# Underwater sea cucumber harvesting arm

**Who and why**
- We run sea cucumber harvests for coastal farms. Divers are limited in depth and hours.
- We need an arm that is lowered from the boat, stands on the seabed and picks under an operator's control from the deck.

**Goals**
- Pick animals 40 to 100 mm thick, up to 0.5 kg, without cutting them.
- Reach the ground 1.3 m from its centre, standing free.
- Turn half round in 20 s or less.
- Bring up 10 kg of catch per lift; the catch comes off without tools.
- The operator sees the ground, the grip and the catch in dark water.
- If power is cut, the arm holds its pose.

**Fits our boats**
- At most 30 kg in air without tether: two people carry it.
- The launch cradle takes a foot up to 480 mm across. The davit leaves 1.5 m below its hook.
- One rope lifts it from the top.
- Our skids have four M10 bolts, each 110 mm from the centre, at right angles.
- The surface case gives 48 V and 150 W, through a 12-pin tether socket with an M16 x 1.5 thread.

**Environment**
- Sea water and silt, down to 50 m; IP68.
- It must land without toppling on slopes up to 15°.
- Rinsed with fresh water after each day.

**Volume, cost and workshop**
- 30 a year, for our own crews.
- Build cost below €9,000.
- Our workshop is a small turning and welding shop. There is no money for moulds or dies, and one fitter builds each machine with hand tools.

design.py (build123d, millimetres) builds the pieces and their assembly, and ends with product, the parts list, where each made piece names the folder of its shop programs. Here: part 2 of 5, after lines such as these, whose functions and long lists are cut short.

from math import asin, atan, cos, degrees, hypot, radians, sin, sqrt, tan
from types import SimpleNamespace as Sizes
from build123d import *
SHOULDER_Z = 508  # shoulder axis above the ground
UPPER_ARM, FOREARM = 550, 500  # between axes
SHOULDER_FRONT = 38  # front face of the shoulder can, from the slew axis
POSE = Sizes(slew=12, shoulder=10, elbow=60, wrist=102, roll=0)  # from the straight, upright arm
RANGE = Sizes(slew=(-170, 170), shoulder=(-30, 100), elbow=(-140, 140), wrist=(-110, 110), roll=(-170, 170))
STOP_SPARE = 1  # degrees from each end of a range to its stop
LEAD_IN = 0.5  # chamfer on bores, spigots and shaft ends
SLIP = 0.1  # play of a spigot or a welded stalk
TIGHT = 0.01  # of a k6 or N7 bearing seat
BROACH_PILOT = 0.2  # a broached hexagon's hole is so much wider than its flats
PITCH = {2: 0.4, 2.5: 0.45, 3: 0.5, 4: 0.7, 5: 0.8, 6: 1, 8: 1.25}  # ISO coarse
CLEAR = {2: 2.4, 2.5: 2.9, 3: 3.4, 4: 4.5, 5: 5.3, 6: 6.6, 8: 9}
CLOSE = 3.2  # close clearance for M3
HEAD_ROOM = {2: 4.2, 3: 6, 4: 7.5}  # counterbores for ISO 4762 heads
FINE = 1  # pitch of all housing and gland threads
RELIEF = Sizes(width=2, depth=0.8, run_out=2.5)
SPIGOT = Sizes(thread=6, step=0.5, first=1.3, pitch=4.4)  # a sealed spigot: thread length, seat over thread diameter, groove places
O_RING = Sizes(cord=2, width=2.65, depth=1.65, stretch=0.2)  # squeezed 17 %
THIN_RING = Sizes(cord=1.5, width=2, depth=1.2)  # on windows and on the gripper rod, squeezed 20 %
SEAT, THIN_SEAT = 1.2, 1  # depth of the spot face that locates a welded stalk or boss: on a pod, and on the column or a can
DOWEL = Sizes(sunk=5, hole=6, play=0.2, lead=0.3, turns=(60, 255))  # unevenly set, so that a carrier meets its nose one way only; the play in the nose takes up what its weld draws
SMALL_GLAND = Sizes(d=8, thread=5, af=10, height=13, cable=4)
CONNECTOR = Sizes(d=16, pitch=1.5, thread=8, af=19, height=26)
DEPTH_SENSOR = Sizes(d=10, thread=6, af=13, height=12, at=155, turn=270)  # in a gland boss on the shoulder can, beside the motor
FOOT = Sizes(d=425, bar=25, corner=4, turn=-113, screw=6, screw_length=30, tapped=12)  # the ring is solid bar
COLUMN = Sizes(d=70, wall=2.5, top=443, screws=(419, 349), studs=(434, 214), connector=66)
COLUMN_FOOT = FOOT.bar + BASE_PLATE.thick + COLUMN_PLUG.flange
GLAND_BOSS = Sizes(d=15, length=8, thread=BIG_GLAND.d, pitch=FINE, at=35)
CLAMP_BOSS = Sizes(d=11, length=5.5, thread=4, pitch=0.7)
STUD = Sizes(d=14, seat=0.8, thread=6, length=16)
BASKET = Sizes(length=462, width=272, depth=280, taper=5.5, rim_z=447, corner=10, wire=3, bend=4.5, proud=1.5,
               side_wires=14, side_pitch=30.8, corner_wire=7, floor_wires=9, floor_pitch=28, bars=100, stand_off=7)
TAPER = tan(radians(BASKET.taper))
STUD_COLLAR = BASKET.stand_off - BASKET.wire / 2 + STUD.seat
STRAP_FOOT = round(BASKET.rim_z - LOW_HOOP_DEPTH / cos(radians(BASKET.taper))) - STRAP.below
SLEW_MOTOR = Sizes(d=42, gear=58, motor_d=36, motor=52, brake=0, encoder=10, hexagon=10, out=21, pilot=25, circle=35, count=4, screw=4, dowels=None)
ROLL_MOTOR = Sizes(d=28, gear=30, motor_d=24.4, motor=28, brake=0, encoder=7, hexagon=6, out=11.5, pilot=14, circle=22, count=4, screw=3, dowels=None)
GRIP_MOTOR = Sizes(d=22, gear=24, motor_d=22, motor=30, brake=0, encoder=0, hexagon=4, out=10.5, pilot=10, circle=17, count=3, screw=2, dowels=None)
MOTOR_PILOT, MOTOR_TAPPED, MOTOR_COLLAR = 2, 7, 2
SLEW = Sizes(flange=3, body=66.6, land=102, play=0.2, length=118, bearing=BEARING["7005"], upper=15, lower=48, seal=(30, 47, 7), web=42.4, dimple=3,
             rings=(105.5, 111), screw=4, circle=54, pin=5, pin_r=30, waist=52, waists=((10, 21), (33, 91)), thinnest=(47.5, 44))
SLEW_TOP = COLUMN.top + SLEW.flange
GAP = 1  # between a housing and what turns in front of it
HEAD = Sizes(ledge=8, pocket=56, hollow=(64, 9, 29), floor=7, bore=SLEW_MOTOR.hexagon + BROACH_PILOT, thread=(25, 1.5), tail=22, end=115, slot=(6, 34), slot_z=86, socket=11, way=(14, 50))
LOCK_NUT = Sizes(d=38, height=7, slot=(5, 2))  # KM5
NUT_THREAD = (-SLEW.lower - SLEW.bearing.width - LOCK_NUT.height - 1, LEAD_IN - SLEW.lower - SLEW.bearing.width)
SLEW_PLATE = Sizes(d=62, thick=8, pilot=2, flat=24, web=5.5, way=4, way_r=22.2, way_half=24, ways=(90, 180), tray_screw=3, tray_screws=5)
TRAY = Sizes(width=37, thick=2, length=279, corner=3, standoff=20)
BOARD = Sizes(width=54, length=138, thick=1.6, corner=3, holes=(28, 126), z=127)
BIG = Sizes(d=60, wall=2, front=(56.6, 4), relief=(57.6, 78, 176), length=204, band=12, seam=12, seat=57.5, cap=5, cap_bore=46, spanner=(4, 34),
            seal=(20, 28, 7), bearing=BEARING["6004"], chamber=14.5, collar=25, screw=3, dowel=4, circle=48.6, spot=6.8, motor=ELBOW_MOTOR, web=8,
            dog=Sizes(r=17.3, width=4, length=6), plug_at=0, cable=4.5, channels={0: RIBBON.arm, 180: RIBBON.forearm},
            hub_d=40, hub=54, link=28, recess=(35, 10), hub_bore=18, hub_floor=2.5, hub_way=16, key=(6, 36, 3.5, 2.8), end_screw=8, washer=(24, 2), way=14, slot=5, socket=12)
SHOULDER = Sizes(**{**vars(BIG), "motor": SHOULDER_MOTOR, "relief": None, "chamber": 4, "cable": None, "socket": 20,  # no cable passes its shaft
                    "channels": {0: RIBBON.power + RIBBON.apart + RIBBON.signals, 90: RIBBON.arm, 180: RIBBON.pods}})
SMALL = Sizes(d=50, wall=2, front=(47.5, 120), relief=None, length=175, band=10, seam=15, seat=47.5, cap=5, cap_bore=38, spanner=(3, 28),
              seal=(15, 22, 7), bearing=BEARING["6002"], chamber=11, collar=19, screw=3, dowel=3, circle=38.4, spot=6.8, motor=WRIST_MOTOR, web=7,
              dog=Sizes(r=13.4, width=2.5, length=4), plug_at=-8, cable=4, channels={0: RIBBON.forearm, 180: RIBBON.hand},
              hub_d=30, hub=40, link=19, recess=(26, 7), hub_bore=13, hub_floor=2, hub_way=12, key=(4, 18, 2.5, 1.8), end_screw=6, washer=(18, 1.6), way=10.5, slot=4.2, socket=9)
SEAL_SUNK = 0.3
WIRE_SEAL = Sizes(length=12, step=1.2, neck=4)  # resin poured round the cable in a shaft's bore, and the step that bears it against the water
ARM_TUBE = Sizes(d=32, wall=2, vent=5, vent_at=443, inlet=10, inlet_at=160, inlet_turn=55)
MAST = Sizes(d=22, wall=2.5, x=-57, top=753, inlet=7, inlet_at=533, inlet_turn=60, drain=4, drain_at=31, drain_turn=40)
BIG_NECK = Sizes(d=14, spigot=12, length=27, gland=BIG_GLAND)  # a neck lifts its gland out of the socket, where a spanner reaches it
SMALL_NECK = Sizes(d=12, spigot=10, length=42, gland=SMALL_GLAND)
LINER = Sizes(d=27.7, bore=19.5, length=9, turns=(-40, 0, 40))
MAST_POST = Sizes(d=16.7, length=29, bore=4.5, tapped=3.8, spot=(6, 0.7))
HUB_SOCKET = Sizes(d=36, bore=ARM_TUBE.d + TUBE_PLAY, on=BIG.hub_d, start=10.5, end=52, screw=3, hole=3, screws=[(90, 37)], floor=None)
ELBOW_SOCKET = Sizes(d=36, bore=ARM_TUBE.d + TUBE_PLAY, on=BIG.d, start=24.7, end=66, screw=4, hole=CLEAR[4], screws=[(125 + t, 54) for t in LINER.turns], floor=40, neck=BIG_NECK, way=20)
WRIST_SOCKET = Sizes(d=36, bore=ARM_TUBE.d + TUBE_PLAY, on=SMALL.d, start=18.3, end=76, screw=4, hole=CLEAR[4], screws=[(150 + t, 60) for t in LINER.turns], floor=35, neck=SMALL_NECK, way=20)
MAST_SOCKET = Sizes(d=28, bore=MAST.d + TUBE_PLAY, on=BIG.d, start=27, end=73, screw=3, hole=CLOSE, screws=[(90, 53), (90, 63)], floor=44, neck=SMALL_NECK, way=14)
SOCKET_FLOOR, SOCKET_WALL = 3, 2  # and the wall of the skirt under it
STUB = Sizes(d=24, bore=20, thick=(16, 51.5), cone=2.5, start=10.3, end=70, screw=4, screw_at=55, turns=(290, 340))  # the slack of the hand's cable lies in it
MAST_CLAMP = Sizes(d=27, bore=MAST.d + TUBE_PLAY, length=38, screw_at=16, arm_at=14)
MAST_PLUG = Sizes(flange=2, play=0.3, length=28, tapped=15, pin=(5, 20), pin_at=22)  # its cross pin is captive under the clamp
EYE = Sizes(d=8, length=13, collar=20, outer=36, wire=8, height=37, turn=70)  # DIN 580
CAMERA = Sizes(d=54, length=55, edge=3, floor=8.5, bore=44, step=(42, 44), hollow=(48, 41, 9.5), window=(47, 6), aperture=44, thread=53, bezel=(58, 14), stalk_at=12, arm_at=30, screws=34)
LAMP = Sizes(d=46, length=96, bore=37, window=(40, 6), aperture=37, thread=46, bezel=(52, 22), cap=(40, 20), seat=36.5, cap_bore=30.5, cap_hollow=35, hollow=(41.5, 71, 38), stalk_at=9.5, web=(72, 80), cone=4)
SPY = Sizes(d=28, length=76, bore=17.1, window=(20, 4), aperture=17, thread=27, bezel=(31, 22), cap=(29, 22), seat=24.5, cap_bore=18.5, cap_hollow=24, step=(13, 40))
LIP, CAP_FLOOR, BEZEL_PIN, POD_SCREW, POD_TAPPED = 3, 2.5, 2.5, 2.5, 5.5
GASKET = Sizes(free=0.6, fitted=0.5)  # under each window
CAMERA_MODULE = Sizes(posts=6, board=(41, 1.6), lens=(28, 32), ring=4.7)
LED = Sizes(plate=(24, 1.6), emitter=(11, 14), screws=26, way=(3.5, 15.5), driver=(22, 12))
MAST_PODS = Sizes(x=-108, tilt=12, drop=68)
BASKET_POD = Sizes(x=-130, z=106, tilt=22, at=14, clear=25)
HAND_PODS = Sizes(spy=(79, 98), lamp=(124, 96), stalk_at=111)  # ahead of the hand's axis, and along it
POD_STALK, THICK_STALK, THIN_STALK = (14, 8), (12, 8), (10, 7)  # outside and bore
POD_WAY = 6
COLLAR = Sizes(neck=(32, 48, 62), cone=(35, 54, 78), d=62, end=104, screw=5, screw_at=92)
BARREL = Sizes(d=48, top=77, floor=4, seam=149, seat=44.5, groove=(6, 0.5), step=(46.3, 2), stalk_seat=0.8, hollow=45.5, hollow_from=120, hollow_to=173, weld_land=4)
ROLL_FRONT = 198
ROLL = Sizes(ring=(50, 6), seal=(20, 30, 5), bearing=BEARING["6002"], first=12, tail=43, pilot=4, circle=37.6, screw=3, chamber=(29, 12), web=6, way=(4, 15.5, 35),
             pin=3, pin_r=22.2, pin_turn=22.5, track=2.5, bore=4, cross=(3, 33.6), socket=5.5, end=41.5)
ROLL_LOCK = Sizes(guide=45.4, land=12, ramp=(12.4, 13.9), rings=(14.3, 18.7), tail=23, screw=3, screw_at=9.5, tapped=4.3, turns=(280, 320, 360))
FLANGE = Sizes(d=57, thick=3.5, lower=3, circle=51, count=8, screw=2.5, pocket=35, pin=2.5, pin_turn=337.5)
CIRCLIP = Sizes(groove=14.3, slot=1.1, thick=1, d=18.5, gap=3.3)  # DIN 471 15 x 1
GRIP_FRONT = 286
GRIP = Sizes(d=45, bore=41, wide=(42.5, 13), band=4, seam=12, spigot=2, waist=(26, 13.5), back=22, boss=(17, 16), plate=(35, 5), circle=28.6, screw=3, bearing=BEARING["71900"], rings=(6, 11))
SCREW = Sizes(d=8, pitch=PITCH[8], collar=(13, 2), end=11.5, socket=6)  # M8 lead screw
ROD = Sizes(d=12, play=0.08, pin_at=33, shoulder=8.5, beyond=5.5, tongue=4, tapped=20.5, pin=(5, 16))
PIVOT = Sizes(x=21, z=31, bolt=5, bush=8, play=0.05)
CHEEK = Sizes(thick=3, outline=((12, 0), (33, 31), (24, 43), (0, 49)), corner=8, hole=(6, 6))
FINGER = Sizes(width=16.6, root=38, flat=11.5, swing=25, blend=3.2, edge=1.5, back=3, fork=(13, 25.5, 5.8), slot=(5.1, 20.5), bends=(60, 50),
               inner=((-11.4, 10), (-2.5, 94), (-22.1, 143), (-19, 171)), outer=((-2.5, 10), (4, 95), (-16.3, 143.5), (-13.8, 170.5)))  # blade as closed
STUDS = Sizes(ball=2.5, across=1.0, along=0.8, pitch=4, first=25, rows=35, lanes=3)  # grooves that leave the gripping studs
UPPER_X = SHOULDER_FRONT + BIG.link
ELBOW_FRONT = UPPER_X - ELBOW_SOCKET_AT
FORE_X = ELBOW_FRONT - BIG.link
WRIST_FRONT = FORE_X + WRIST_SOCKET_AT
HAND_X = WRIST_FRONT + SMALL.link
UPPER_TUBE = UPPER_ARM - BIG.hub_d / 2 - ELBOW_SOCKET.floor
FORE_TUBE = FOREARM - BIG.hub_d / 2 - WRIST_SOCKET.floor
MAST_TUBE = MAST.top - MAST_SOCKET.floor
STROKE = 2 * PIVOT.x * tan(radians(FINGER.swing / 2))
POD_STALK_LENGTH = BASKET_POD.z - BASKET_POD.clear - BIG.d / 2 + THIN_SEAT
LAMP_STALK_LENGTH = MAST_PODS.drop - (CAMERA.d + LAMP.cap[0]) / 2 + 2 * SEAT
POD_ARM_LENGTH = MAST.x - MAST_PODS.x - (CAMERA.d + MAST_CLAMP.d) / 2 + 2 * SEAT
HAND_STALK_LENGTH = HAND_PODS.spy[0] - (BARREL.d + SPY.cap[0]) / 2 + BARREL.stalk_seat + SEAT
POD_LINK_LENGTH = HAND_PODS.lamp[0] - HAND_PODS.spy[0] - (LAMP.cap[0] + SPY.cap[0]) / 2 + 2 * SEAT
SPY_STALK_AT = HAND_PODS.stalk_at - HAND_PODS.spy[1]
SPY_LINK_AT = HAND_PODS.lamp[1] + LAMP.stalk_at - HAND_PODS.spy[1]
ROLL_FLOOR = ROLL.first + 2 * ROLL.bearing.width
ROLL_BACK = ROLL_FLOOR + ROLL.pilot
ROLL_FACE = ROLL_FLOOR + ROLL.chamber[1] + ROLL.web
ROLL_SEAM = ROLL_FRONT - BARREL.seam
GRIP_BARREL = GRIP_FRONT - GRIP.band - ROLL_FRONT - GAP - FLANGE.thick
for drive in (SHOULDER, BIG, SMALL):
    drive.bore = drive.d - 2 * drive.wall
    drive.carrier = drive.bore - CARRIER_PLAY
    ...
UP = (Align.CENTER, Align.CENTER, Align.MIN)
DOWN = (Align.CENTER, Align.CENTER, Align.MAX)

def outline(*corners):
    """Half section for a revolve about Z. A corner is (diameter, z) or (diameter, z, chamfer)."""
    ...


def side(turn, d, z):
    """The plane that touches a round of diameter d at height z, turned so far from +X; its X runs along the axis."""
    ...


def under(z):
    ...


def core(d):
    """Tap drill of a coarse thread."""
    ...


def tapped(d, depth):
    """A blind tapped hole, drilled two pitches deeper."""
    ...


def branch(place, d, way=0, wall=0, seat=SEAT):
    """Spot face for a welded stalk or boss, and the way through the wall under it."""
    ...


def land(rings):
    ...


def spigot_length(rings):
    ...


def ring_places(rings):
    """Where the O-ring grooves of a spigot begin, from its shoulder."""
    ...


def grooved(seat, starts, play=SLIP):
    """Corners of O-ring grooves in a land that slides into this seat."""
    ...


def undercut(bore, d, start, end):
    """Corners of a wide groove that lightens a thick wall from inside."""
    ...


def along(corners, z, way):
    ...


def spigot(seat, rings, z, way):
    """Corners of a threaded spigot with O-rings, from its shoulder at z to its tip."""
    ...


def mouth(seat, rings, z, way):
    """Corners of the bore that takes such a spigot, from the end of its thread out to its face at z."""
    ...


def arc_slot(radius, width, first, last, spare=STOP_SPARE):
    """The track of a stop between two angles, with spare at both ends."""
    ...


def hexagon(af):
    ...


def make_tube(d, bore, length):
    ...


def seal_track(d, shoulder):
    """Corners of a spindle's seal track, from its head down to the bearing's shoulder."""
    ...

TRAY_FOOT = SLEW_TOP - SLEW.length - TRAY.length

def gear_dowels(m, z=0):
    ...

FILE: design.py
def make_neck(n):
    """Welded into a socket's floor from below."""
    bore = n.gland.d - FINE
    with BuildPart() as neck:
        revolve(outline((bore, -SOCKET_FLOOR, 0.3), (n.spigot, -SOCKET_FLOOR, 0.3), (n.spigot, 0), (n.d, 0), (n.d, n.length, 0.3), (bore, n.length)), Axis.Z)
        with Locations((0, 0, n.length)):
            Hole(n.gland.d / 2, n.gland.thread + 2 * FINE)
    return neck.part


def make_arm_gland_neck():
    return make_neck(BIG_NECK)


def make_gland_neck():
    return make_neck(SMALL_NECK)


def make_mast_neck():
    """Its post fills the foot of the mast, and is tapped through the socket's holes once it is welded in."""
    n, p, s = SMALL_NECK, MAST_POST, MAST_SOCKET
    with BuildPart() as neck:
        revolve(outline((p.bore, -SOCKET_FLOOR, 0.3), (n.spigot, -SOCKET_FLOOR, 0.3), (n.spigot, 0), (p.d, 0), (p.d, p.length, 1), (n.d, p.length), (n.d, n.length, 0.3), (p.bore, n.length)), Axis.Z)
        with Locations((0, 0, n.length)):
            Hole(n.gland.d / 2, n.gland.thread + 2 * FINE)
            Hole((n.gland.d - FINE) / 2, n.gland.thread + 5 * FINE)
        with Locations(*[side(turn, p.d, z - s.floor) for turn, z in s.screws]):
            tapped(s.screw, p.tapped)
    return neck.part


def make_tube_liner():
    with BuildPart() as liner:
        revolve(outline((LINER.bore, 0, LEAD_IN), (LINER.d, 0, LEAD_IN), (LINER.d, LINER.length, LEAD_IN), (LINER.bore, LINER.length, LEAD_IN)), Axis.Z)
        with Locations(*[side(turn, LINER.d, LINER.length / 2) for turn in LINER.turns]):
            Hole(ELBOW_SOCKET.screw / 2, LINER.d / 4)
    return liner.part


def make_wrist_stub():
    with BuildPart() as stub:
        revolve(outline((STUB.bore, STUB.start), (STUB.d, STUB.start), (STUB.d, STUB.end, LEAD_IN), (STUB.thick[0], STUB.end, LEAD_IN), STUB.thick, (STUB.bore, STUB.thick[1] - STUB.cone)), Axis.Z)
        with Locations(side(0, 0, 0)):
            Hole(SMALL.hub_d / 2, STUB.d)
        with Locations(*[side(turn, STUB.d, STUB.screw_at) for turn in STUB.turns]):
            Hole(STUB.screw / 2, STUB.d / 4)
    return stub.part


def far_screws(s, length):
    return [(180 - turn, length + s.floor - z, s.hole) for turn, z in s.screws]


# Side holes of the tubes as (turn, place, diameter)
HUB_SCREW_AT = HUB_SOCKET.screws[0][1] - BIG.hub_d / 2
UPPER_HOLES = [(270, HUB_SCREW_AT, CLOSE), *far_screws(ELBOW_SOCKET, UPPER_TUBE),
               (270, ARM_TUBE.vent_at - BIG.hub_d / 2, ARM_TUBE.vent), (ARM_TUBE.inlet_turn, ARM_TUBE.inlet_at - BIG.hub_d / 2, ARM_TUBE.inlet)]
FORE_HOLES = [(90, HUB_SCREW_AT, CLOSE), *far_screws(WRIST_SOCKET, FORE_TUBE), (90, FORE_TUBE * 0.8, ARM_TUBE.vent)]
MAST_HOLES = [*[(turn, z - MAST_SOCKET.floor, MAST_SOCKET.hole) for turn, z in MAST_SOCKET.screws],
              (MAST.drain_turn, MAST.drain_at, MAST.drain), (MAST.inlet_turn, MAST.inlet_at - MAST_SOCKET.floor, MAST.inlet)]


def make_link_tube(t, length, holes):
    with BuildPart() as tube:
        add(make_tube(t.d, t.d - 2 * t.wall, length))
        for turn, z, d in holes:
            with Locations(side(turn, t.d, z)):
                Hole(d / 2, 2 * t.wall)
    return tube.part


def make_upper_arm():
    return make_link_tube(ARM_TUBE, UPPER_TUBE, UPPER_HOLES)


def make_forearm():
    return make_link_tube(ARM_TUBE, FORE_TUBE, FORE_HOLES)


def make_mast():
    with BuildPart() as mast:
        add(make_link_tube(MAST, MAST_TUBE, MAST_HOLES))
        with Locations(side(90, 0, MAST_TUBE - MAST_PLUG.pin_at)):
            Hole(MAST_PLUG.pin[0] / 2, MAST.d)
    return mast.part


def make_mast_plug():
    p, fit = MAST_PLUG, MAST.d - 2 * MAST.wall - MAST_PLUG.play
    with BuildPart() as plug:
        revolve(outline((0, p.flange), (MAST.d, p.flange, LEAD_IN), (MAST.d, 0), (fit, 0), (fit, -p.length, 1), (0, -p.length)), Axis.Z)
        with Locations((0, 0, p.flange)):
            tapped(EYE.d, p.tapped)
        with Locations(side(90, 0, -p.pin_at)):
            Hole(p.pin[0] / 2, MAST.d)
    return plug.part


def make_mast_clamp():
    c = MAST_CLAMP
    with BuildPart() as clamp:
        revolve(outline((c.bore, 0, LEAD_IN), (c.d, 0, LEAD_IN), (c.d, c.length, LEAD_IN), (c.bore, c.length, LEAD_IN)), Axis.Z)
        branch(side(0, c.d, c.screw_at), CLAMP_BOSS.d, CLEAR[CLAMP_BOSS.thread], 3)
        branch(side(180, c.d, c.arm_at), THIN_STALK[0])
    return clamp.part


# ---- Pods: they look along +Z
def pod_front(p):
    """Corners of a pod's front end, from its outside over the bezel's thread to the window's seat."""
    neck, glass, gland = p.thread - 2 * RELIEF.depth, p.window[0] + 2 * SLIP, p.window[0] + 2 * THIN_RING.depth
    a, b = RELIEF.run_out, RELIEF.run_out + SPIGOT.thread
    return along([(p.d, b + RELIEF.width), (neck, b + RELIEF.width), (neck, b), (p.thread, b), (p.thread, a, LEAD_IN), (neck, a), (neck, 0), (gland, 0),
                  (gland, THIN_RING.width), (glass, THIN_RING.width), (glass, p.window[1] + GASKET.fitted), (p.bore, p.window[1] + GASKET.fitted)], p.length, -1)


def camera_cup_section():
    return outline((0, 0), (CAMERA.d, 0, CAMERA.edge), *pod_front(CAMERA), (CAMERA.bore, CAMERA.step[1]), CAMERA.step, *undercut(CAMERA.step[0], *CAMERA.hollow),
                   (CAMERA.step[0], CAMERA.floor), (0, CAMERA.floor))


def make_mast_camera_cup():
    with BuildPart() as cup:
        revolve(camera_cup_section(), Axis.Z)
        with Locations((0, 0, CAMERA.floor)), PolarLocations(CAMERA.screws / 2, 2, 90):
            tapped(POD_SCREW, POD_TAPPED)
        branch(side(0, CAMERA.d, CAMERA.stalk_at), THICK_STALK[0], POD_WAY, 5)
        branch(side(90, CAMERA.d, CAMERA.arm_at), THIN_STALK[0])
    return cup.part


def make_basket_camera_cup():
    lean = Vector(cos(radians(BASKET_POD.tilt)), 0, sin(radians(BASKET_POD.tilt)))
    with BuildPart() as cup:
        revolve(camera_cup_section(), Axis.Z)
        with Locations((0, 0, CAMERA.floor)), PolarLocations(CAMERA.screws / 2, 2, 90):
            tapped(POD_SCREW, POD_TAPPED)
        with Locations(Plane(Vector(0, 0, BASKET_POD.at) + lean * BASKET_POD.clear, z_dir=lean)):
            Hole((POD_STALK[0] + SLIP) / 2, 10)
    return cup.part


def make_bezel(p):
    d, length = p.bezel
    a, b, skirt = LIP + RELIEF.run_out - LEAD_IN, LIP + RELIEF.run_out + SPIGOT.thread, p.d + 2 * SLIP
    with BuildPart() as bezel:
        revolve(outline((p.aperture, 0, LEAD_IN), (d, 0, 0.8), (d, -length, LEAD_IN), (skirt, -length, 0.3), (skirt, -b), (p.thread, -b), (p.thread, -a),
                        (p.thread - FINE, -a), (p.thread - FINE, -LIP), (p.aperture, -LIP)), Axis.Z)
        with PolarLocations((d + p.aperture) / 4, 4, 15):
            Hole(BEZEL_PIN / 2, LIP / 2)  # for a pin spanner
    return bezel.part


def make_camera_bezel():
    return make_bezel(CAMERA)


def make_lamp_bezel():
    return make_bezel(LAMP)


def make_hand_camera_bezel():
    return make_bezel(SPY)


def make_lens_ring():
    """It lies on the cup's step, shut in by the window."""
    bore, d, thick = CAMERA_MODULE.lens[0] + 0.6, CAMERA.bore - 2 * SLIP, CAMERA_MODULE.ring
    with BuildPart() as ring:
        revolve(outline((bore, 0, LEAD_IN), (d, 0, 0.3), (d, thick), (bore, thick, LEAD_IN)), Axis.Z)
    return ring.part


def pod_cap_section(p, hollow=True):
    """The hand's caps are hollowed to the wall that their welds need."""
    d, length = p.cap
    room = undercut(p.cap_bore, p.cap_hollow, length - 1.5, CAP_FLOOR + 1) if hollow else []
    return outline((0, 0), (d, 0, 1), (d, length, 0.3), *spigot(p.seat, 1, length, 1), (p.cap_bore, length + spigot_length(1), LEAD_IN), *room, (p.cap_bore, CAP_FLOOR), (0, CAP_FLOOR))


def make_lamp_cap(hollow):
    with BuildPart() as cap:
        revolve(pod_cap_section(LAMP, hollow), Axis.Z)
        branch(side(180, LAMP.cap[0], LAMP.stalk_at), THICK_STALK[0], POD_WAY, 7)
    return cap.part


def make_hand_lamp_cap():
    return make_lamp_cap(True)


def make_mast_lamp_cap():
    with BuildPart() as cap:
        add(make_lamp_cap(False))
        branch(side(90, LAMP.cap[0], LAMP.stalk_at), THICK_STALK[0], SMALL_GLAND.d, 7)  # seat and thread of the gland
    return cap.part


def make_hand_camera_cap():
    with BuildPart() as cap:
        revolve(pod_cap_section(SPY), Axis.Z)
        branch(side(180, SPY.cap[0], SPY_STALK_AT), THIN_STALK[0], POD_WAY, 7)
        branch(side(0, SPY.cap[0], SPY_LINK_AT), THIN_STALK[0], POD_WAY, 7)
    return cap.part


def make_lamp_body():
    (d, z), cavity = LAMP.cap, LAMP.seat - SPIGOT.step - FINE
    with BuildPart() as body:
        revolve(outline((d, z), (LAMP.d, z + LAMP.cone), *pod_front(LAMP), (LAMP.bore, LAMP.web[1]), (0, LAMP.web[1]), (0, LAMP.web[0]), (cavity, LAMP.web[0]),
                        *undercut(cavity, *LAMP.hollow), *mouth(LAMP.seat, 1, z, 1)), Axis.Z)
        with PolarLocations(LED.screws / 2, 2, 45), Locations((0, 0, LAMP.web[1])):
            tapped(POD_SCREW, POD_TAPPED)
        with Locations((LED.way[1] - 1, 0)):
            Hole(LED.way[0] / 2)
    return body.part


def make_hand_camera_body():
    z, cavity = SPY.cap[1], SPY.seat - SPIGOT.step - FINE
    back = z + spigot_length(1) + LEAD_IN + RELIEF.run_out
    with BuildPart() as body:
        revolve(outline((SPY.d, z, 0.3), *pod_front(SPY), (SPY.bore, SPY.step[1]), SPY.step, (SPY.step[0], back), (cavity, back), *mouth(SPY.seat, 1, z, 1)), Axis.Z)
    return body.part


def make_pod_stalk():
    return make_tube(*POD_STALK, POD_STALK_LENGTH)


def make_lamp_stalk():
    return make_tube(*THICK_STALK, LAMP_STALK_LENGTH)


def make_pod_arm():
    return make_tube(THIN_STALK[0], 0, POD_ARM_LENGTH)


def make_hand_stalk():
    return make_tube(*THIN_STALK, HAND_STALK_LENGTH)


def make_pod_link():
    with BuildPart() as link:
        revolve(outline((POD_WAY, 0), (THIN_STALK[0], 0), (THIN_STALK[0], 2 * SEAT), (THICK_STALK[0], 2 * SEAT + 1), (THICK_STALK[0], POD_LINK_LENGTH), (POD_WAY, POD_LINK_LENGTH)), Axis.Z)
    return link.part


# ---- Hand: +Z runs toward the fingertips, the pods lie toward +Y
def make_hand_collar():
    (neck, top, low), (small, large, foot) = COLLAR.neck, COLLAR.cone
    with BuildPart() as collar:
        revolve(outline((STUB.d + SLIP, top, LEAD_IN), (neck, top, LEAD_IN), (neck, low), (small, low), (large, foot), (COLLAR.d, foot, 1), (COLLAR.d, COLLAR.end, LEAD_IN),
                        (BARREL.d + SLIP, COLLAR.end, LEAD_IN), (BARREL.d + SLIP, BARREL.top), (STUB.d + SLIP, BARREL.top, LEAD_IN)), Axis.Z)
        with Locations(*[side(turn, COLLAR.d, COLLAR.screw_at) for turn in range(0, 360, 90)]):
            Hole(COLLAR.screw / 2, 10)
        with Locations(*[side(turn, neck, STUB.screw_at) for turn in STUB.turns]):
            Hole(CLEAR[STUB.screw] / 2, 6)
    return collar.part


def make_roll_cup():
    b, length, (step, deep) = BARREL, BARREL.seam - BARREL.top, BARREL.step
    near, far, root = COLLAR.screw_at - b.top - b.groove[0] / 2, COLLAR.screw_at - b.top + b.groove[0] / 2, b.d - 2 * b.groove[1]
    with BuildPart() as cup:
        revolve(outline((SMALL_GLAND.d, 0), (b.d, 0, LEAD_IN), (b.d, near), (root, near), (root, far), (b.d, far), (b.d, length, 0.3), (step, length), (step, length - deep),
                        (b.seat, length - deep), *undercut(b.seat, b.hollow, length - deep - b.weld_land, b.hollow_from - b.top), (b.seat, b.floor), (SMALL_GLAND.d, b.floor)), Axis.Z)
        branch(side(90, b.d, HAND_PODS.stalk_at - b.top), THIN_STALK[0], POD_WAY, 3, b.stalk_seat)
    return cup.part


def make_roll_housing():
    b, k, fit, tip = BARREL, ROLL_LOCK, BARREL.step[0] - SLIP, 2 * SLIP - ROLL_SEAM - BARREL.step[1]
    with BuildPart() as housing:
        revolve(outline((k.guide, -ROLL.ring[1], 0.3), (b.d, -ROLL.ring[1]), (b.d, -ROLL_SEAM, 0.3), (fit, -ROLL_SEAM), (fit, tip), (b.seat, tip),
                        *undercut(b.seat, b.hollow, b.weld_land - ROLL_SEAM, b.hollow_to - ROLL_FRONT), (b.seat, -k.ramp[1]), (k.guide, -k.ramp[0])), Axis.Z)
        with Locations(*[side(turn, b.d, -k.screw_at) for turn in k.turns]):
            Hole(CLOSE / 2, 3)
    return housing.part


def make_roll_nose():
    (d, thick), k, seals, lip = ROLL.ring, ROLL_LOCK, SEAL_SUNK + 2 * ROLL.seal[2], ROLL.bearing.ring + 3.6
    guide, fit = k.guide - SLIP, BARREL.seat - SLIP
    with BuildPart() as nose:
        revolve(outline((ROLL.seal[1], 0, 0.3), (d, 0, LEAD_IN), (d, -thick, 0.3), (guide, -thick), (guide, -k.land), (fit, -k.land), *along(grooved(BARREL.seat, k.rings), 0, -1),
                        (fit, -k.tail, LEAD_IN), (ROLL.tail, -k.tail), (ROLL.tail, -ROLL_BACK, 0.3), (ROLL.bearing.d, -ROLL_BACK, 0.3), (ROLL.bearing.d, -ROLL.first),
                        (lip, -ROLL.first), (lip, -seals), (ROLL.seal[1], -seals)), Axis.Z)
        with Locations(*[side(turn, guide, -k.screw_at) for turn in k.turns]):
            tapped(k.screw, k.tapped)
        with Locations(under(-ROLL_BACK)), PolarLocations(ROLL.circle / 2, 3, 60):
            tapped(ROLL.screw, 7)
        extrude(arc_slot(ROLL.pin_r, ROLL.pin + 1, *[ROLL.pin_turn + end for end in RANGE.roll]), ROLL.track, dir=(0, 0, -1), mode=Mode.SUBTRACT)
    return nose.part


def make_roll_carrier():
    """It carries the gear motor, and its pilot shuts the bearings in the nose."""
    m, pilot, floor = ROLL_MOTOR, ROLL.bearing.d - SLIP / 2, ROLL_FACE - ROLL.web
    with BuildPart() as carrier:
        revolve(outline((ROLL.chamber[0], -ROLL_FLOOR), (pilot, -ROLL_FLOOR, 0.3), (pilot, -ROLL_BACK), (ROLL.tail, -ROLL_BACK, 0.3), (ROLL.tail, -ROLL_FACE, LEAD_IN),
                        (m.pilot, -ROLL_FACE, 0.3), (m.pilot, -floor), (ROLL.chamber[0], -floor)), Axis.Z)
        with Locations((0, 0, -floor)), PolarLocations(m.circle / 2, m.count, 45):
            CounterBoreHole(CLEAR[m.screw] / 2, HEAD_ROOM[m.screw] / 2, m.screw + 0.5, ROLL.web + 1)
        with PolarLocations(ROLL.circle / 2, 3, 60):
            Hole(CLOSE / 2)
        with Locations((ROLL.way[1], 0, -ROLL_FACE)):
            Hole(ROLL.way[0] / 2, ROLL_FACE - ROLL.way[2])  # wires to the cable chamber
    return carrier.part


def make_roll_spindle():
    f, d, face, fit = FLANGE, ROLL.bearing.bore, GAP + FLANGE.thick, GRIP.bore - SLIP
    tip, slot, pilot, roof = face + land(2), -ROLL_FLOOR - CIRCLIP.slot, ROLL_MOTOR.hexagon + BROACH_PILOT, ROLL.socket + 1 - ROLL.end
    with BuildPart() as spindle:
        revolve(outline((ROLL.bore, face), (f.pocket, face), (f.pocket, tip, 0.3), (fit, tip, LEAD_IN), *along(grooved(GRIP.bore, ring_places(2)), face, 1)[::-1], (fit, face),
                        (f.d, face, 0.3), (f.d, GAP, LEAD_IN), *seal_track(ROLL.seal[0], ROLL.first), (d, -ROLL.first), (d, -ROLL_FLOOR), (CIRCLIP.groove, -ROLL_FLOOR),
                        (CIRCLIP.groove, slot), (d, slot), (d, -ROLL.end, LEAD_IN), (pilot, -ROLL.end), (pilot, roof), (ROLL.bore, roof)), Axis.Z)
        with PolarLocations(f.circle / 2, f.count):
            Hole(f.screw / 2)
        extrude(Pos(0, 0, -ROLL.end) * hexagon(ROLL_MOTOR.hexagon), ROLL.socket, mode=Mode.SUBTRACT)
        with Locations(side(90, d, -ROLL.cross[1])):
            Hole(ROLL.cross[0] / 2, d / 2)
        with PolarLocations(ROLL.pin_r, 1, ROLL.pin_turn):
            Hole(ROLL.pin / 2)
        with PolarLocations(f.circle / 2, 1, f.pin_turn):
            Hole(f.pin / 2)
    return spindle.part


def make_grip_barrel():
    (wide, seat), seam = GRIP.wide, GRIP_BARREL + GRIP.band - GRIP.seam
    line = undercut(GRIP.d, GRIP.d - 0.4, seam - 0.4, seam + 0.4)  # the seam near its end, turned as a groove; the nose's weld is dressed flush
    with BuildPart() as barrel:
        revolve(outline((GRIP.bore, 0, LEAD_IN), (FLANGE.d, 0, 0.3), (FLANGE.d, FLANGE.lower, 0.3), (GRIP.d, FLANGE.lower), *line, (GRIP.d, GRIP_BARREL), (wide, GRIP_BARREL),
                        (wide, seat), (GRIP.bore, seat)), Axis.Z)
        with PolarLocations(FLANGE.circle / 2, FLANGE.count):
            Hole(CLEAR[FLANGE.screw] / 2)
        with PolarLocations(FLANGE.circle / 2, 1, FLANGE.pin_turn):
            Hole((FLANGE.pin + SLIP) / 2)
    return barrel.part


THRUST = 2 * GRIP.bearing.width + SCREW.collar[1] - GRIP.back  # where the thrust pair ends


def make_grip_nose():
    g, (boss, tip), fit, root = GRIP, GRIP.boss, GRIP.wide[0] - SLIP, ROD.d + 2 * THIN_RING.depth
    grooves = [c for z in g.rings for c in ((ROD.d, z), (root, z), (root, z + THIN_RING.width), (ROD.d, z + THIN_RING.width))]
    with BuildPart() as nose:
        revolve(outline((ROD.d, tip, LEAD_IN), (boss, tip, LEAD_IN), (boss, 0), (g.d, 0, 0.8), (g.d, -g.band), (fit, -g.band), (fit, -g.band - g.spigot, LEAD_IN),
                        (g.waist[0], -g.band - g.spigot), (g.waist[0], -g.waist[1]), (g.plate[0], -g.waist[1]),
                        (g.plate[0], -g.back, LEAD_IN), (g.bearing.d - TIGHT, -g.back, 0.3), (g.bearing.d - TIGHT, THRUST), (g.bearing.ring + 1.8, THRUST),
                        (g.bearing.ring + 1.8, THRUST + 2), (ROD.d, THRUST + 2), *grooves), Axis.Z)
        with Locations(under(-g.back)), PolarLocations(g.circle / 2, 3, 60):
            tapped(g.screw, 6)
    return nose.part


def make_grip_motor_plate():
    (d, thick), m, free = GRIP.plate, GRIP_MOTOR, GRIP.bearing.ring + 2.1
    with BuildPart() as plate:
        revolve(outline((m.pilot, 0, 0.3), (d, 0, LEAD_IN), (d, thick, LEAD_IN), (free, thick), (free, thick - 0.5), (m.pilot, thick - 0.5)), Axis.Z)
        with Locations((0, 0, thick)), PolarLocations(m.circle / 2, m.count):
            CounterBoreHole(CLEAR[m.screw] / 2, HEAD_ROOM[m.screw] / 2, m.screw + 0.5)
        with PolarLocations(GRIP.circle / 2, 3, 60):
            Hole(CLEAR[GRIP.screw] / 2)
    return plate.part


def make_lead_screw():
    wide, seat, pilot, collar = GRIP.bearing.width, GRIP.bearing.bore + TIGHT, GRIP_MOTOR.hexagon + BROACH_PILOT, SCREW.collar[0]
    back, neck = 0.2 - GRIP.back, SCREW.d - 1.3 * SCREW.pitch
    with BuildPart() as screw:
        revolve(outline((pilot, back), (seat, back, 0.3), (seat, wide - GRIP.back), (collar, wide - GRIP.back), (collar, THRUST - wide), (seat, THRUST - wide),
                        (seat, THRUST, 0.3), (neck, THRUST), (neck, THRUST + 3), (SCREW.d, THRUST + 3), (SCREW.d, SCREW.end, 1), (0, SCREW.end),
                        (0, back + SCREW.socket + 1.5), (pilot, back + SCREW.socket + 1.5)), Axis.Z)
        extrude(Pos(0, 0, back) * hexagon(GRIP_MOTOR.hexagon), SCREW.socket, mode=Mode.SUBTRACT)
    return screw.part


def make_grip_rod():
    d, shoulder, end = ROD.d - ROD.play, ROD.pin_at - ROD.shoulder, ROD.pin_at + ROD.beyond
    drilled = ROD.tapped + 2 * SCREW.pitch
    with BuildPart() as rod:
        revolve(outline((SCREW.d, 0), (d, 0, 0.8), (d, end, 1), (0, end), (0, drilled), (core(SCREW.d), drilled), (core(SCREW.d), ROD.tapped), (SCREW.d, ROD.tapped)), Axis.Z)
        with Locations(*[side(turn, ROD.tongue, shoulder) for turn in (90, 270)]):
            Box(end, 2 * d, d, align=(Align.MIN, Align.CENTER, Align.MIN), mode=Mode.SUBTRACT)
        with Locations(side(90, 0, ROD.pin_at)):
            Hole(ROD.pin[0] / 2, d)
    return rod.part

def make_cheek():
    with BuildPart() as cheek:
        with BuildSketch() as shape:
            Polygon(*CHEEK.outline, *[(-x, y) for x, y in CHEEK.outline[-2::-1]], align=None)
            fillet(shape.vertices().filter_by_position(Axis.Y, 1, 2 * PIVOT.z), CHEEK.corner)
            with Locations((-PIVOT.x, PIVOT.z), (PIVOT.x, PIVOT.z)):
                Circle(CLEAR[PIVOT.bolt] / 2, mode=Mode.SUBTRACT)
            with Locations((0, CHEEK.hole[1])):
                Circle(CHEEK.hole[0] / 2, mode=Mode.SUBTRACT)  # for rinsing; the cheek is welded along its foot, away from the rod's seals
        extrude(amount=CHEEK.thick)
    return cheek.part


def make_finger_bush():
    with BuildPart() as bush:
        revolve(outline((PIVOT.bolt + SLIP, 0), (PIVOT.bush - PIVOT.play, 0, 0.3), (PIVOT.bush - PIVOT.play, GRIP.boss[0], 0.3), (PIVOT.bolt + SLIP, GRIP.boss[0])), Axis.Z)
    return bush.part


def finger_side(corners):
    """One side of the blade, swung to the middle of its travel."""
    with BuildLine() as line:
        FilletPolyline(*[Vector(c).rotate(Axis.Z, -FINGER.swing / 2) for c in corners], radius=FINGER.bends)
    return line.wire()


def finger_outline(fork):
    """Round root, heel and wavy blade about the pivot; with fork, also the lever that the rod's pin works."""
    inner, outer, f = finger_side(FINGER.inner), finger_side(FINGER.outer), FINGER
    with BuildSketch() as shape:
        with BuildLine():
            add([inner, outer])
            Line(inner @ 0, outer @ 0)
            Line(inner @ 1, outer @ 1)
        make_face()
        Circle(f.root / 2)
        with Locations(Rot(0, 0, f.swing / 2 + STOP_SPARE)):  # the heel meets the nose's boss when the tong is open
            Rectangle(f.root, f.root, align=(Align.MAX, Align.MAX), mode=Mode.SUBTRACT)
            Rectangle(PIVOT.x - GRIP.boss[0] / 2, f.root / 2, align=(Align.MAX, Align.MAX))
        with Locations((-f.flat, 0)):
            Rectangle(f.root, f.root, align=(Align.MAX, Align.CENTER), mode=Mode.SUBTRACT)
        fillet([v for v in shape.vertices() if abs(hypot(v.X, v.Y) - f.root / 2) < 0.01 and v.Y > 0 and v.X > 0.01 - f.flat], f.blend)
        if fork:
            with Locations((-f.fork[1], 0)):
                Rectangle(f.fork[1], f.fork[0], align=(Align.MIN, Align.CENTER))
            fillet([v for v in shape.vertices() if abs(v.X + f.flat) < 1 and abs(v.Y) < f.fork[0]], f.blend)
            fillet(shape.vertices().group_by(Axis.X)[0], f.edge)
    return shape.sketch


def make_finger():
    f, half = FINGER, FINGER.width / 2
    inner, outer = finger_side(f.inner), finger_side(f.outer)
    with BuildPart() as finger:
        extrude(finger_outline(False), half, both=True)
        extrude(Pos(0, 0, half - f.fork[2]) * finger_outline(True), f.fork[2], dir=(0, 0, 1))
        with BuildSketch(Plane.XY.offset(half)):
            with Locations((-f.slot[1] - f.flat / 2, 0)):
                SlotCenterToCenter(f.flat, f.slot[0])
        extrude(amount=-f.fork[2], mode=Mode.SUBTRACT)
        Hole(PIVOT.bush / 2)
        back = [e for e in finger.edges() if abs(abs(e.center().Z) - half) < 0.01 and outer.distance_to(Vector(e.center().X, e.center().Y)) < 0.01 and e.center().Y > f.root]
        fillet(back, f.back)
        with Locations(*stud_rows()):
            Cylinder(STUDS.ball / 2, 2 * f.width, mode=Mode.SUBTRACT)
        lane = stud_lane()
        for z in stud_lanes():
            with BuildSketch(Plane(lane @ 0 + Vector(0, 0, z), z_dir=lane % 0)):
                Circle(STUDS.ball / 2)
            sweep(path=Pos(0, 0, z) * lane, mode=Mode.SUBTRACT)
    return finger.part


def beside_face(distance, depth):
    """Centre of the ball that sinks so deep into the gripping face, so far along it."""
    face = finger_side(FINGER.inner)
    u = distance / face.length
    return face @ u + (face % u).rotate(Axis.Z, 90) * (STUDS.ball / 2 - depth)


def stud_rows():
    return [beside_face(STUDS.first + k * STUDS.pitch, STUDS.across) for k in range(STUDS.rows)]


def stud_lanes():
    return [(k - (STUDS.lanes - 1) / 2) * STUDS.pitch for k in range(STUDS.lanes)]


def stud_lane():
    """Path of a lengthwise groove, from the first row out past the tip."""
    face, off = finger_side(FINGER.inner), STUDS.ball / 2 - STUDS.along
    shifted = lambda edge, u: edge @ u + (edge % u).rotate(Axis.Z, 90) * off
    first, bend, middle, flare, last = face.order_edges()
    with BuildLine() as lane:
        Line(beside_face(STUDS.first, STUDS.along), shifted(first, 1))
        ThreePointArc(*[shifted(bend, u) for u in (0, 0.5, 1)])
        Line(shifted(middle, 0), shifted(middle, 1))
        ThreePointArc(*[shifted(flare, u) for u in (0, 0.5, 1)])
        Line(shifted(last, 0), shifted(last, 1) + (last % 1) * STUDS.ball)
    return lane.wire()


# ---- Bought parts
CAP_HEAD = {2: (3.8, 1.5), 2.5: (4.5, 2), 3: (5.5, 2.5), 4: (7, 3), 5: (8.5, 4), 6: (10, 5)}  # ISO 4762: head and key
BUTTON_HEAD = {3: (5.7, 1.65, 2), 4: (7.6, 2.2, 2.5), 6: (10.5, 3.3, 4), 8: (14, 4.4, 5)}  # ISO 7380: head, height and key
WINGS = {4: Sizes(span=20, high=10.5, boss=(8, 7, 4.6), thick=1.9), 6: Sizes(span=33, high=17, boss=(13, 10, 8), thick=2.6), 8: Sizes(span=39, high=20, boss=(16, 12.5, 10), thick=3.4)}  # DIN 315 and 316
NUT = Sizes(af=8, high=4.7, collar=(7.5, 6.2))  # ISO 7040 M5
BONDED = (6.4, 3.1, 1.3)  # M3 bonded seal: outside, bore and thickness
MOTOR_PLUG = (4, 8, 6)


def make_cap_screw(d, length):
    head, key = CAP_HEAD[d]
    with BuildPart() as screw:
        revolve(outline((0, d), (head, d, d / 10), (head, 0), (d, 0), (d, -length, d / 10), (0, -length)), Axis.Z)
        extrude(Pos(0, 0, d) * hexagon(key), -0.55 * d, mode=Mode.SUBTRACT)
    return screw.part


def make_button_screw(d, length):
    head, high, key = BUTTON_HEAD[d]
    with BuildPart() as screw:
        revolve(outline((0, high), (1.3 * key, high), (0.78 * head, 0.65 * high), (head, 0.15 * high), (head, 0), (d, 0), (d, -length, d / 10), (0, -length)), Axis.Z)
        extrude(Pos(0, 0, high) * hexagon(key), -0.6 * high, mode=Mode.SUBTRACT)
    return screw.part


def make_set_screw(d, length):
    with BuildPart() as screw:
        revolve(outline((0, 0), (d, 0, d / 12), (d, -length, d / 10), (0, -length)), Axis.Z)
        extrude(hexagon(d / 2), -0.4 * d, mode=Mode.SUBTRACT)
    return screw.part


def make_dowel(d, length):
    with BuildPart() as pin:
        revolve(outline((0, 0), (d, 0, d / 10), (d, length, d / 10), (0, length)), Axis.Z)
    return pin.part


def make_wings(d, screw):
    w = WINGS[d]
    lobe = 0.3 * w.high
    with BuildPart() as wings:
        Cone(w.boss[0] / 2, w.boss[1] / 2, w.boss[2], align=UP)
        with BuildSketch(Plane.XZ):
            Polygon((0, 1), (w.boss[0] / 2 - 1, 1), (w.span / 2 - 0.4 * lobe, w.high - 1.75 * lobe), (w.span / 2 - 1.75 * lobe, w.high - 0.4 * lobe), (0.3 * w.boss[1], w.boss[2] - 1),
                    (0, w.boss[2] - 1), align=None)
            with Locations((w.span / 2 - lobe, w.high - lobe)):
                Circle(lobe)
            mirror(about=Plane.YZ)
        extrude(amount=w.thick / 2, both=True)
        if screw:
            Cylinder(d / 2, screw, align=DOWN)
        else:
            Hole(d / 2)
    return wings.part


def make_pivot_nut():
    with BuildPart() as nut:
        extrude(hexagon(NUT.af), NUT.high)
        Cylinder(NUT.collar[0] / 2, NUT.collar[1], align=UP)
        Hole(PIVOT.bolt / 2)
    return nut.part


def make_lock_nut():
    with BuildPart() as nut:
        revolve(outline((HEAD.thread[0], 0), (LOCK_NUT.d, 0, 3), (LOCK_NUT.d, LOCK_NUT.height, LEAD_IN), (HEAD.thread[0], LOCK_NUT.height)), Axis.Z)
        with PolarLocations(LOCK_NUT.d / 2, 4):
            Box(2 * LOCK_NUT.slot[1], LOCK_NUT.slot[0], LOCK_NUT.height, align=UP, mode=Mode.SUBTRACT)
    return nut.part


def make_eye_bolt():
    with BuildPart() as bolt:
        revolve(outline((0, -EYE.length), (EYE.d, -EYE.length, LEAD_IN), (EYE.d, 0), (EYE.collar, 0), (EYE.collar, 3), (EYE.wire - 1, 8), (0, 8)), Axis.Z)
        with Locations(Plane.XZ.shift_origin((0, 0, EYE.height - EYE.outer / 2))):
            Torus((EYE.outer - EYE.wire) / 2, EYE.wire / 2)
    return bolt.part


def make_key(s):
    with BuildPart() as key:
        with BuildSketch():
            SlotOverall(s.key[1], s.key[0])
        extrude(amount=s.key[0])
    return key.part


def make_circlip():
    with BuildPart() as clip:
        add(make_tube(CIRCLIP.d, CIRCLIP.groove, CIRCLIP.thick))
        Box(CIRCLIP.gap, CIRCLIP.d, CIRCLIP.thick, align=(Align.CENTER, Align.MAX, Align.MIN), mode=Mode.SUBTRACT)
    return clip.part


def make_inner_ring(b):
    with BuildPart() as ring:
        revolve(outline((b.bore, 0, 0.3), (b.ring, 0), (b.ring, b.width), (b.bore, b.width, 0.3)), Axis.Z)
    return ring.part


def make_outer_ring(b):
    """Outer ring with balls and shields, which lie a little below its faces."""
    rim, bore = b.d - (b.d - b.bore) / 4, b.ring + 0.2
    with BuildPart() as ring:
        revolve(outline((bore, 0.3), (rim, 0.3), (rim, 0), (b.d, 0, 0.3), (b.d, b.width, 0.3), (rim, b.width), (rim, b.width - 0.3), (bore, b.width - 0.3)), Axis.Z)
    return ring.part


def make_shaft_seal(d, outer, width):
    """Its back lies on z = 0, and its lip opens toward the water at +Z."""
    room = outer - d
    with BuildPart() as seal:
        revolve(outline((d + 0.25 * room, 0), (outer, 0, 0.4), (outer, width), (d + 0.74 * room, width), (d + 0.74 * room, 0.3 * width), (d + 0.45 * room, 0.3 * width),
                        (d + 0.45 * room, 0.9 * width), (d + 0.2 * room, 0.9 * width), (d, 0.72 * width), (d + 0.25 * room, 0.3 * width)), Axis.Z)
    return seal.part


def ring_bore(seat):
    return round(seat - 2 * O_RING.depth - O_RING.stretch, 1)


def make_o_ring(bore, cord):
    with BuildPart() as ring:
        Torus((bore + cord) / 2, cord / 2)
    return ring.part


def make_gasket(p):
    return make_tube(p.window[0], p.bore, GASKET.free)


def make_gland(g, bore):
    with BuildPart() as gland:
        revolve(outline((0, -g.thread), (g.d, -g.thread, LEAD_IN), (g.d, 0), (g.af - 1, 0), (g.af - 1, g.height, 1.5), (0, g.height)), Axis.Z)
        for z in (0, 0.45 * g.height):  # hexagons of body and dome nut
            extrude(Pos(0, 0, z) * hexagon(g.af), 0.3 * g.height)
        Hole(bore / 2)
    return gland.part


def make_connector():
    c = CONNECTOR
    with BuildPart() as socket:
        revolve(outline((0, -c.thread), (c.d, -c.thread, LEAD_IN), (c.d, 0), (c.af - 1, 0), (c.af - 1, c.height, 1), (c.d - 3, c.height), (c.d - 3, c.height - 8), (0, c.height - 8)), Axis.Z)
        extrude(hexagon(c.af), 6)
        with Locations((0, 0, c.height - 8)), PolarLocations(4.5, 12):
            Cylinder(0.5, 6, align=UP)
    return socket.part


def make_depth_sensor():
    s = DEPTH_SENSOR
    with BuildPart() as sensor:
        revolve(outline((0, -s.thread), (s.d, -s.thread, LEAD_IN), (s.d, 0), (s.af - 1, 0), (s.af - 1, s.height, 1), (6, s.height), (6, s.height - 2), (0, s.height - 2)), Axis.Z)
        extrude(hexagon(s.af), 5)
    return sensor.part


def make_wire_seal(s):
    return make_tube(s.shaft_bore - SLIP / 2, s.cable, WIRE_SEAL.length)


def make_grommet(hole, bore, wall):
    """Its inner lip, which folds on the way in, is left off"""
    with BuildPart() as grommet:
        revolve(outline((bore, 1.5), (hole + 3, 1.5, LEAD_IN), (hole + 3, 0), (hole + 0.3, 0), (hole + 0.3, -wall, LEAD_IN), (bore, -wall)), Axis.Z)
    return grommet.part


def make_gearbox(m):
    neck, room, roof = 1.2 * m.hexagon + 2 * SLIP, 1.2 * m.hexagon + MOTOR_COLLAR + 2 * SLIP, MOTOR_COLLAR + SLIP - MOTOR_TAPPED
    with BuildPart() as box:
        revolve(outline((0, -m.gear), (m.d, -m.gear, 0.4), (m.d, 0, 0.4), (m.pilot, 0), (m.pilot, MOTOR_PILOT, 0.3), (neck, MOTOR_PILOT),
                        (neck, roof), (room, roof), (room, -MOTOR_TAPPED), (0, -MOTOR_TAPPED)), Axis.Z)
        with Locations(*face_holes(m)):
            Hole(m.screw / 2, MOTOR_TAPPED)
        if m.dowels:
            with Locations(*gear_dowels(m)):
                Hole(m.dowels[0] / 2, DOWEL.hole)
    return box.part


def face_holes(m):
    first = 0 if m.count == 3 else 180 / m.count
    return [Vector(m.circle / 2, 0).rotate(Axis.Z, first + k * 360 / m.count) for k in range(m.count)]


def make_gear_shaft(m):
    d, foot, top = 1.2 * m.hexagon, SLIP - MOTOR_TAPPED, MOTOR_COLLAR - MOTOR_TAPPED
    with BuildPart() as shaft:
        revolve(outline((0, foot), (d + MOTOR_COLLAR, foot), (d + MOTOR_COLLAR, top), (d, top), (d, MOTOR_PILOT + 1), (0, MOTOR_PILOT + 1)), Axis.Z)
        extrude(hexagon(m.hexagon - SLIP / 2), m.out)
    return shaft.part


def make_motor(m):
    tail = -m.gear - m.motor
    with BuildPart() as motor:
        revolve(outline((0, -m.gear), (m.motor_d, -m.gear), (m.motor_d, tail, 0.8), (0, tail)), Axis.Z)
        with Locations((m.motor_d / 2 + 1, 0, tail + 2 * MOTOR_PLUG[2])):
            Box(MOTOR_PLUG[0] + 2, *MOTOR_PLUG[1:])  # keyed socket for the lead
        with Locations((m.motor_d / 2 + 2, 0, tail + 2 * MOTOR_PLUG[2])):
            Box(MOTOR_PLUG[0] - 1.6, MOTOR_PLUG[1] - 1.6, MOTOR_PLUG[2], mode=Mode.SUBTRACT)
    return motor.part


def make_tail_unit(m, start, length):
    """Brake or encoder, so far behind the motor."""
    z = -m.gear - m.motor - start
    with BuildPart() as unit:
        revolve(outline((0, z), (m.motor_d - 2, z, LEAD_IN), (m.motor_d - 2, z - length, LEAD_IN), (0, z - length)), Axis.Z)
    return unit.part


def make_converter(b):
    with BuildPart() as brick:
        Box(*b.size, align=UP)
        with Locations(*[(s * b.holes[0] / 2, s * b.holes[1] / 2) for s in (-1, 1)]):
            Hole(1.5, MOTOR_TAPPED)
    return brick.part


def make_standoff():
    with BuildPart() as post:
        extrude(hexagon(5.5), TRAY.standoff)
        Hole(1.5)
    return post.part


def make_block(*size):
    with BuildPart() as block:
        Box(*size, align=UP)
    return block.part


def make_camera_board():
    m = CAMERA_MODULE
    with BuildPart() as board:
        with Locations((0, 0, m.posts)):
            Cylinder(m.board[0] / 2, m.board[1], align=UP)
        with PolarLocations(CAMERA.screws / 2, 2, 90):
            Cylinder(2.5, m.posts, align=UP)
            Hole(CLEAR[2.5] / 2)
    return board.part


def make_lens(d, length):
    with BuildPart() as lens:
        revolve(outline((0, 0), (d, 0), (d, length, LEAD_IN), (0.8 * d, length), (0.45 * d, length - 3), (0, length - 2)), Axis.Z)
    return lens.part


def make_led_plate():
    with BuildPart() as plate:
        Box(LED.plate[0], LED.plate[0], LED.plate[1], align=UP)
        with PolarLocations(LED.screws / 2, 2, 45):
            Hole(CLEAR[2.5] / 2)
    return plate.part


# ---- Threads between made pieces, in each piece's coordinates
def thread(male, d, pitch, start, end):
    point = lambda p: list(p) if hasattr(p, "__iter__") else [0, 0, p]
    return {"male": male, "d": d, "pitch": pitch, "from": point(start), "to": point(end)}


def spigot_thread(seat, rings, z, way):
    return thread(True, seat - SPIGOT.step, FINE, z + way * (land(rings) + RELIEF.width), z + way * spigot_length(rings))


def mouth_thread(seat, rings, z, way):
    return thread(False, seat - SPIGOT.step, FINE, z + way * (land(rings) + LEAD_IN), z + way * (spigot_length(rings) + LEAD_IN))


def front_thread(p):
    return thread(True, p.thread, FINE, p.length - RELIEF.run_out - SPIGOT.thread, p.length - RELIEF.run_out)


def bezel_thread(p):
    return thread(False, p.thread, FINE, -LIP - RELIEF.run_out - SPIGOT.thread, LEAD_IN - LIP - RELIEF.run_out)


THREADS = {
    **{name: [mouth_thread(s.seat, 2, -s.rear, 1)] for name, s in (("Shoulder can", BIG), ("Elbow can", BIG), ("Wrist can", SMALL))},
    **{name: [spigot_thread(s.seat, 2, 0, 1)] for name, s in (("Drive cap", BIG), ("Wrist cap", SMALL))},
    **{name: [front_thread(CAMERA)] for name in ("Mast camera cup", "Basket camera cup")},
    **{name: [bezel_thread(p)] for name, p in (("Camera bezel", CAMERA), ("Lamp bezel", LAMP), ("Hand camera bezel", SPY))},
    **{name: [spigot_thread(p.seat, 1, p.cap[1], 1)] for name, p in (("Mast lamp cap", LAMP), ("Hand lamp cap", LAMP), ("Hand camera cap", SPY))},
    **{name: [front_thread(p), mouth_thread(p.seat, 1, p.cap[1], 1)] for name, p in (("Lamp body", LAMP), ("Hand camera body", SPY))},
    "Slew spindle": [thread(True, *HEAD.thread, *NUT_THREAD)],
    "Basket stud": [thread(True, STUD.thread, PITCH[STUD.thread], RELIEF.width, STUD.length)],
    "Lead screw": [thread(True, SCREW.d, SCREW.pitch, THRUST + 3, SCREW.end)],
    "Grip rod": [thread(False, SCREW.d, SCREW.pitch, 0, ROD.tapped)],
}


def frame(x, y, z, x_dir, z_dir):
    return Location(Plane((x, y, z), x_dir=x_dir, z_dir=z_dir))


def at(z, turn=0):
    return Pos(0, 0, z) * Rot(0, 0, turn)


def on(turn, d, z):
    return Location(side(turn, d, z))


def between(a, b):
    """From point a with Z toward point b."""
    return Location(Plane(a, z_dir=Vector(b) - Vector(a)))


def circle(d, count, first):
    return [Rot(0, 0, first + k * 360 / count) * Pos(d / 2, 0, 0) for k in range(count)]


def pod_frame(x, z, tilt, behind):
    c, s = cos(radians(tilt)), sin(radians(tilt))
    return TURRET * frame(x, 0, z, (0, s, -c), (0, -c, -s)) * at(-behind)


FLIP, GROUND = Rot(180, 0, 0), Location()
FOOT_AT = at(0, FOOT.turn)
COLUMN_AT, SLEW_AT = at(COLUMN_FOOT), at(SLEW_TOP)
SPINDLE_AT = at(SLEW_TOP, POSE.slew)
PLATE_AT = SLEW_AT * at(-SLEW.length)
TRAY_AT = frame(0, -SLEW_PLATE.flat - TRAY.thick, TRAY_FOOT, (-1, 0, 0), (0, 1, 0))
BOARD_AT = TRAY_AT * Pos(0, BOARD.z - TRAY_FOOT, TRAY.thick + TRAY.standoff)
BASKET_AT = Pos(0, -COLUMN.d / 2 - BASKET.stand_off, BASKET.rim_z) * Rot(BASKET.taper, 0, 0) * Pos(0, -BASKET.width / 2, 0)
STRAP_AT = frame(0, -COLUMN.d / 2 + STUD.seat - STUD_COLLAR, STRAP_FOOT, (1, 0, 0), (0, -1, 0))
TURRET = at(SHOULDER_Z, POSE.slew)
UPPER = TURRET * Rot(POSE.shoulder, 0, 0)
FORE = UPPER * at(UPPER_ARM) * Rot(POSE.elbow, 0, 0)
WRIST = FORE * at(FOREARM) * Rot(POSE.wrist, 0, 0)
HAND = WRIST * Pos(HAND_X, 0, 0)
ROLL_AT = HAND * at(ROLL_FRONT)
ROLLED = ROLL_AT * at(0, POSE.roll)
GRIP_AT = ROLLED * at(GRIP_FRONT - ROLL_FRONT)
CANS = [TURRET * frame(SHOULDER_FRONT, 0, 0, (0, 0, -1), (1, 0, 0)), UPPER * frame(ELBOW_FRONT, 0, UPPER_ARM, (0, 0, -1), (-1, 0, 0)),
        FORE * frame(WRIST_FRONT, 0, FOREARM, (0, 0, -1), (1, 0, 0))]  # shoulder, elbow, wrist
HUBS = [UPPER * frame(SHOULDER_FRONT, 0, 0, (0, 0, 1), (1, 0, 0)), FORE * frame(ELBOW_FRONT, 0, 0, (0, 0, 1), (-1, 0, 0)), WRIST * frame(WRIST_FRONT, 0, 0, (0, 0, 1), (1, 0, 0))]
UPPER_LINE, FORE_LINE, MAST_LINE = UPPER * Pos(UPPER_X, 0, 0), FORE * Pos(FORE_X, 0, 0), TURRET * Pos(MAST.x, 0, 0)
SOCKETS = [UPPER_LINE * at(0, 180), UPPER_LINE * at(UPPER_ARM) * Rot(0, 180, 0), FORE_LINE, FORE_LINE * at(FOREARM) * Rot(0, 180, 0), MAST_LINE]
SOCKET_SIZES = [HUB_SOCKET, ELBOW_SOCKET, HUB_SOCKET, WRIST_SOCKET, MAST_SOCKET]
CLAMP_AT = MAST_LINE * at(MAST.top - MAST_CLAMP.length)
CAMERAS = [pod_frame(MAST_PODS.x, MAST.top - MAST_CLAMP.length + MAST_CLAMP.arm_at, MAST_PODS.tilt, CAMERA.arm_at), pod_frame(BASKET_POD.x, BASKET_POD.z, BASKET_POD.tilt, BASKET_POD.at)]
LAMPS = [CAMERAS[0] * Pos(MAST_PODS.drop, 0, CAMERA.stalk_at - LAMP.stalk_at), HAND * Pos(0, *HAND_PODS.lamp) * at(0, 90)]
SPY_AT = HAND * Pos(0, *HAND_PODS.spy) * at(0, 90)
GEARS = {"Slew": (SLEW_MOTOR, PLATE_AT * at(-SLEW_PLATE.thick, 90), SPINDLE_AT * at(-SLEW.length - SLEW_PLATE.thick)),
         **{name: (s.motor, CANS[k] * at(-s.face), HUBS[k] * at(-s.face)) for k, (name, s) in enumerate((("Shoulder", SHOULDER), ("Elbow", BIG), ("Wrist", SMALL)))},
         "Roll": (ROLL_MOTOR, ROLL_AT * at(-ROLL_FACE, 270), ROLLED * at(-ROLL_FACE)),
         "Grip": (GRIP_MOTOR, GRIP_AT * at(-GRIP.back - GRIP.plate[1]), GRIP_AT * at(-GRIP.back - GRIP.plate[1]))}  # sizes, case, output
PIN_Z = PIVOT.z + STROKE / 2
FINGERS = [GRIP_AT * at(0, turn) * frame(PIVOT.x, 0, PIVOT.z, (1, 0, 0), (0, -1, 0)) * at(0, -FINGER.swing / 2) for turn in (0, 180)]
GLANDS = [CANS[0] * on(90, BIG.d - 2 * THIN_SEAT, -GLAND_BOSS.at) * at(GLAND_BOSS.length), SOCKETS[1] * at(ELBOW_SOCKET.floor + BIG_NECK.length)]
DEPTH_AT = CANS[0] * on(DEPTH_SENSOR.turn, BIG.d - 2 * THIN_SEAT, -DEPTH_SENSOR.at) * at(GLAND_BOSS.length)
MAST_GLANDS = [SOCKETS[4] * at(MAST_SOCKET.floor + SMALL_NECK.length), LAMPS[0] * on(90, LAMP.cap[0] - 2 * SEAT, LAMP.stalk_at)]
INLETS = [UPPER_LINE * on(ARM_TUBE.inlet_turn, ARM_TUBE.d, ARM_TUBE.inlet_at), MAST_LINE * on(MAST.inlet_turn, MAST.d, MAST.inlet_at)]


def side_wires():
    """The long walls' wires fan out toward the rim; the last on each side stands in the corner."""
    tops = [(k - (BASKET.side_wires - 1) / 2) * BASKET.side_pitch for k in range(BASKET.side_wires)]
    tops = [BASKET.corner_wire - BASKET.length / 2, *tops, BASKET.length / 2 - BASKET.corner_wire]
    narrow, inset = 1 - BASKET.depth * TAPER / tops[-1], BASKET.depth * TAPER
    return [between((x, s * BASKET.width / 2, 0), (x * narrow, s * (BASKET.width / 2 - inset), -BASKET.depth)) * at(-BASKET.proud) for s in (1, -1) for x in tops]


def floor_wires():
    tops = [(k - (BASKET.floor_wires - 1) / 2) * BASKET.floor_pitch for k in range(BASKET.floor_wires)]
    narrow = 1 - 2 * BASKET.depth * TAPER / BASKET.width
    return [Pos(0, y * narrow, -BASKET.depth) * Rot(90 - degrees(atan(y * (1 - narrow) / BASKET.depth)), 0, 0) for y in tops]
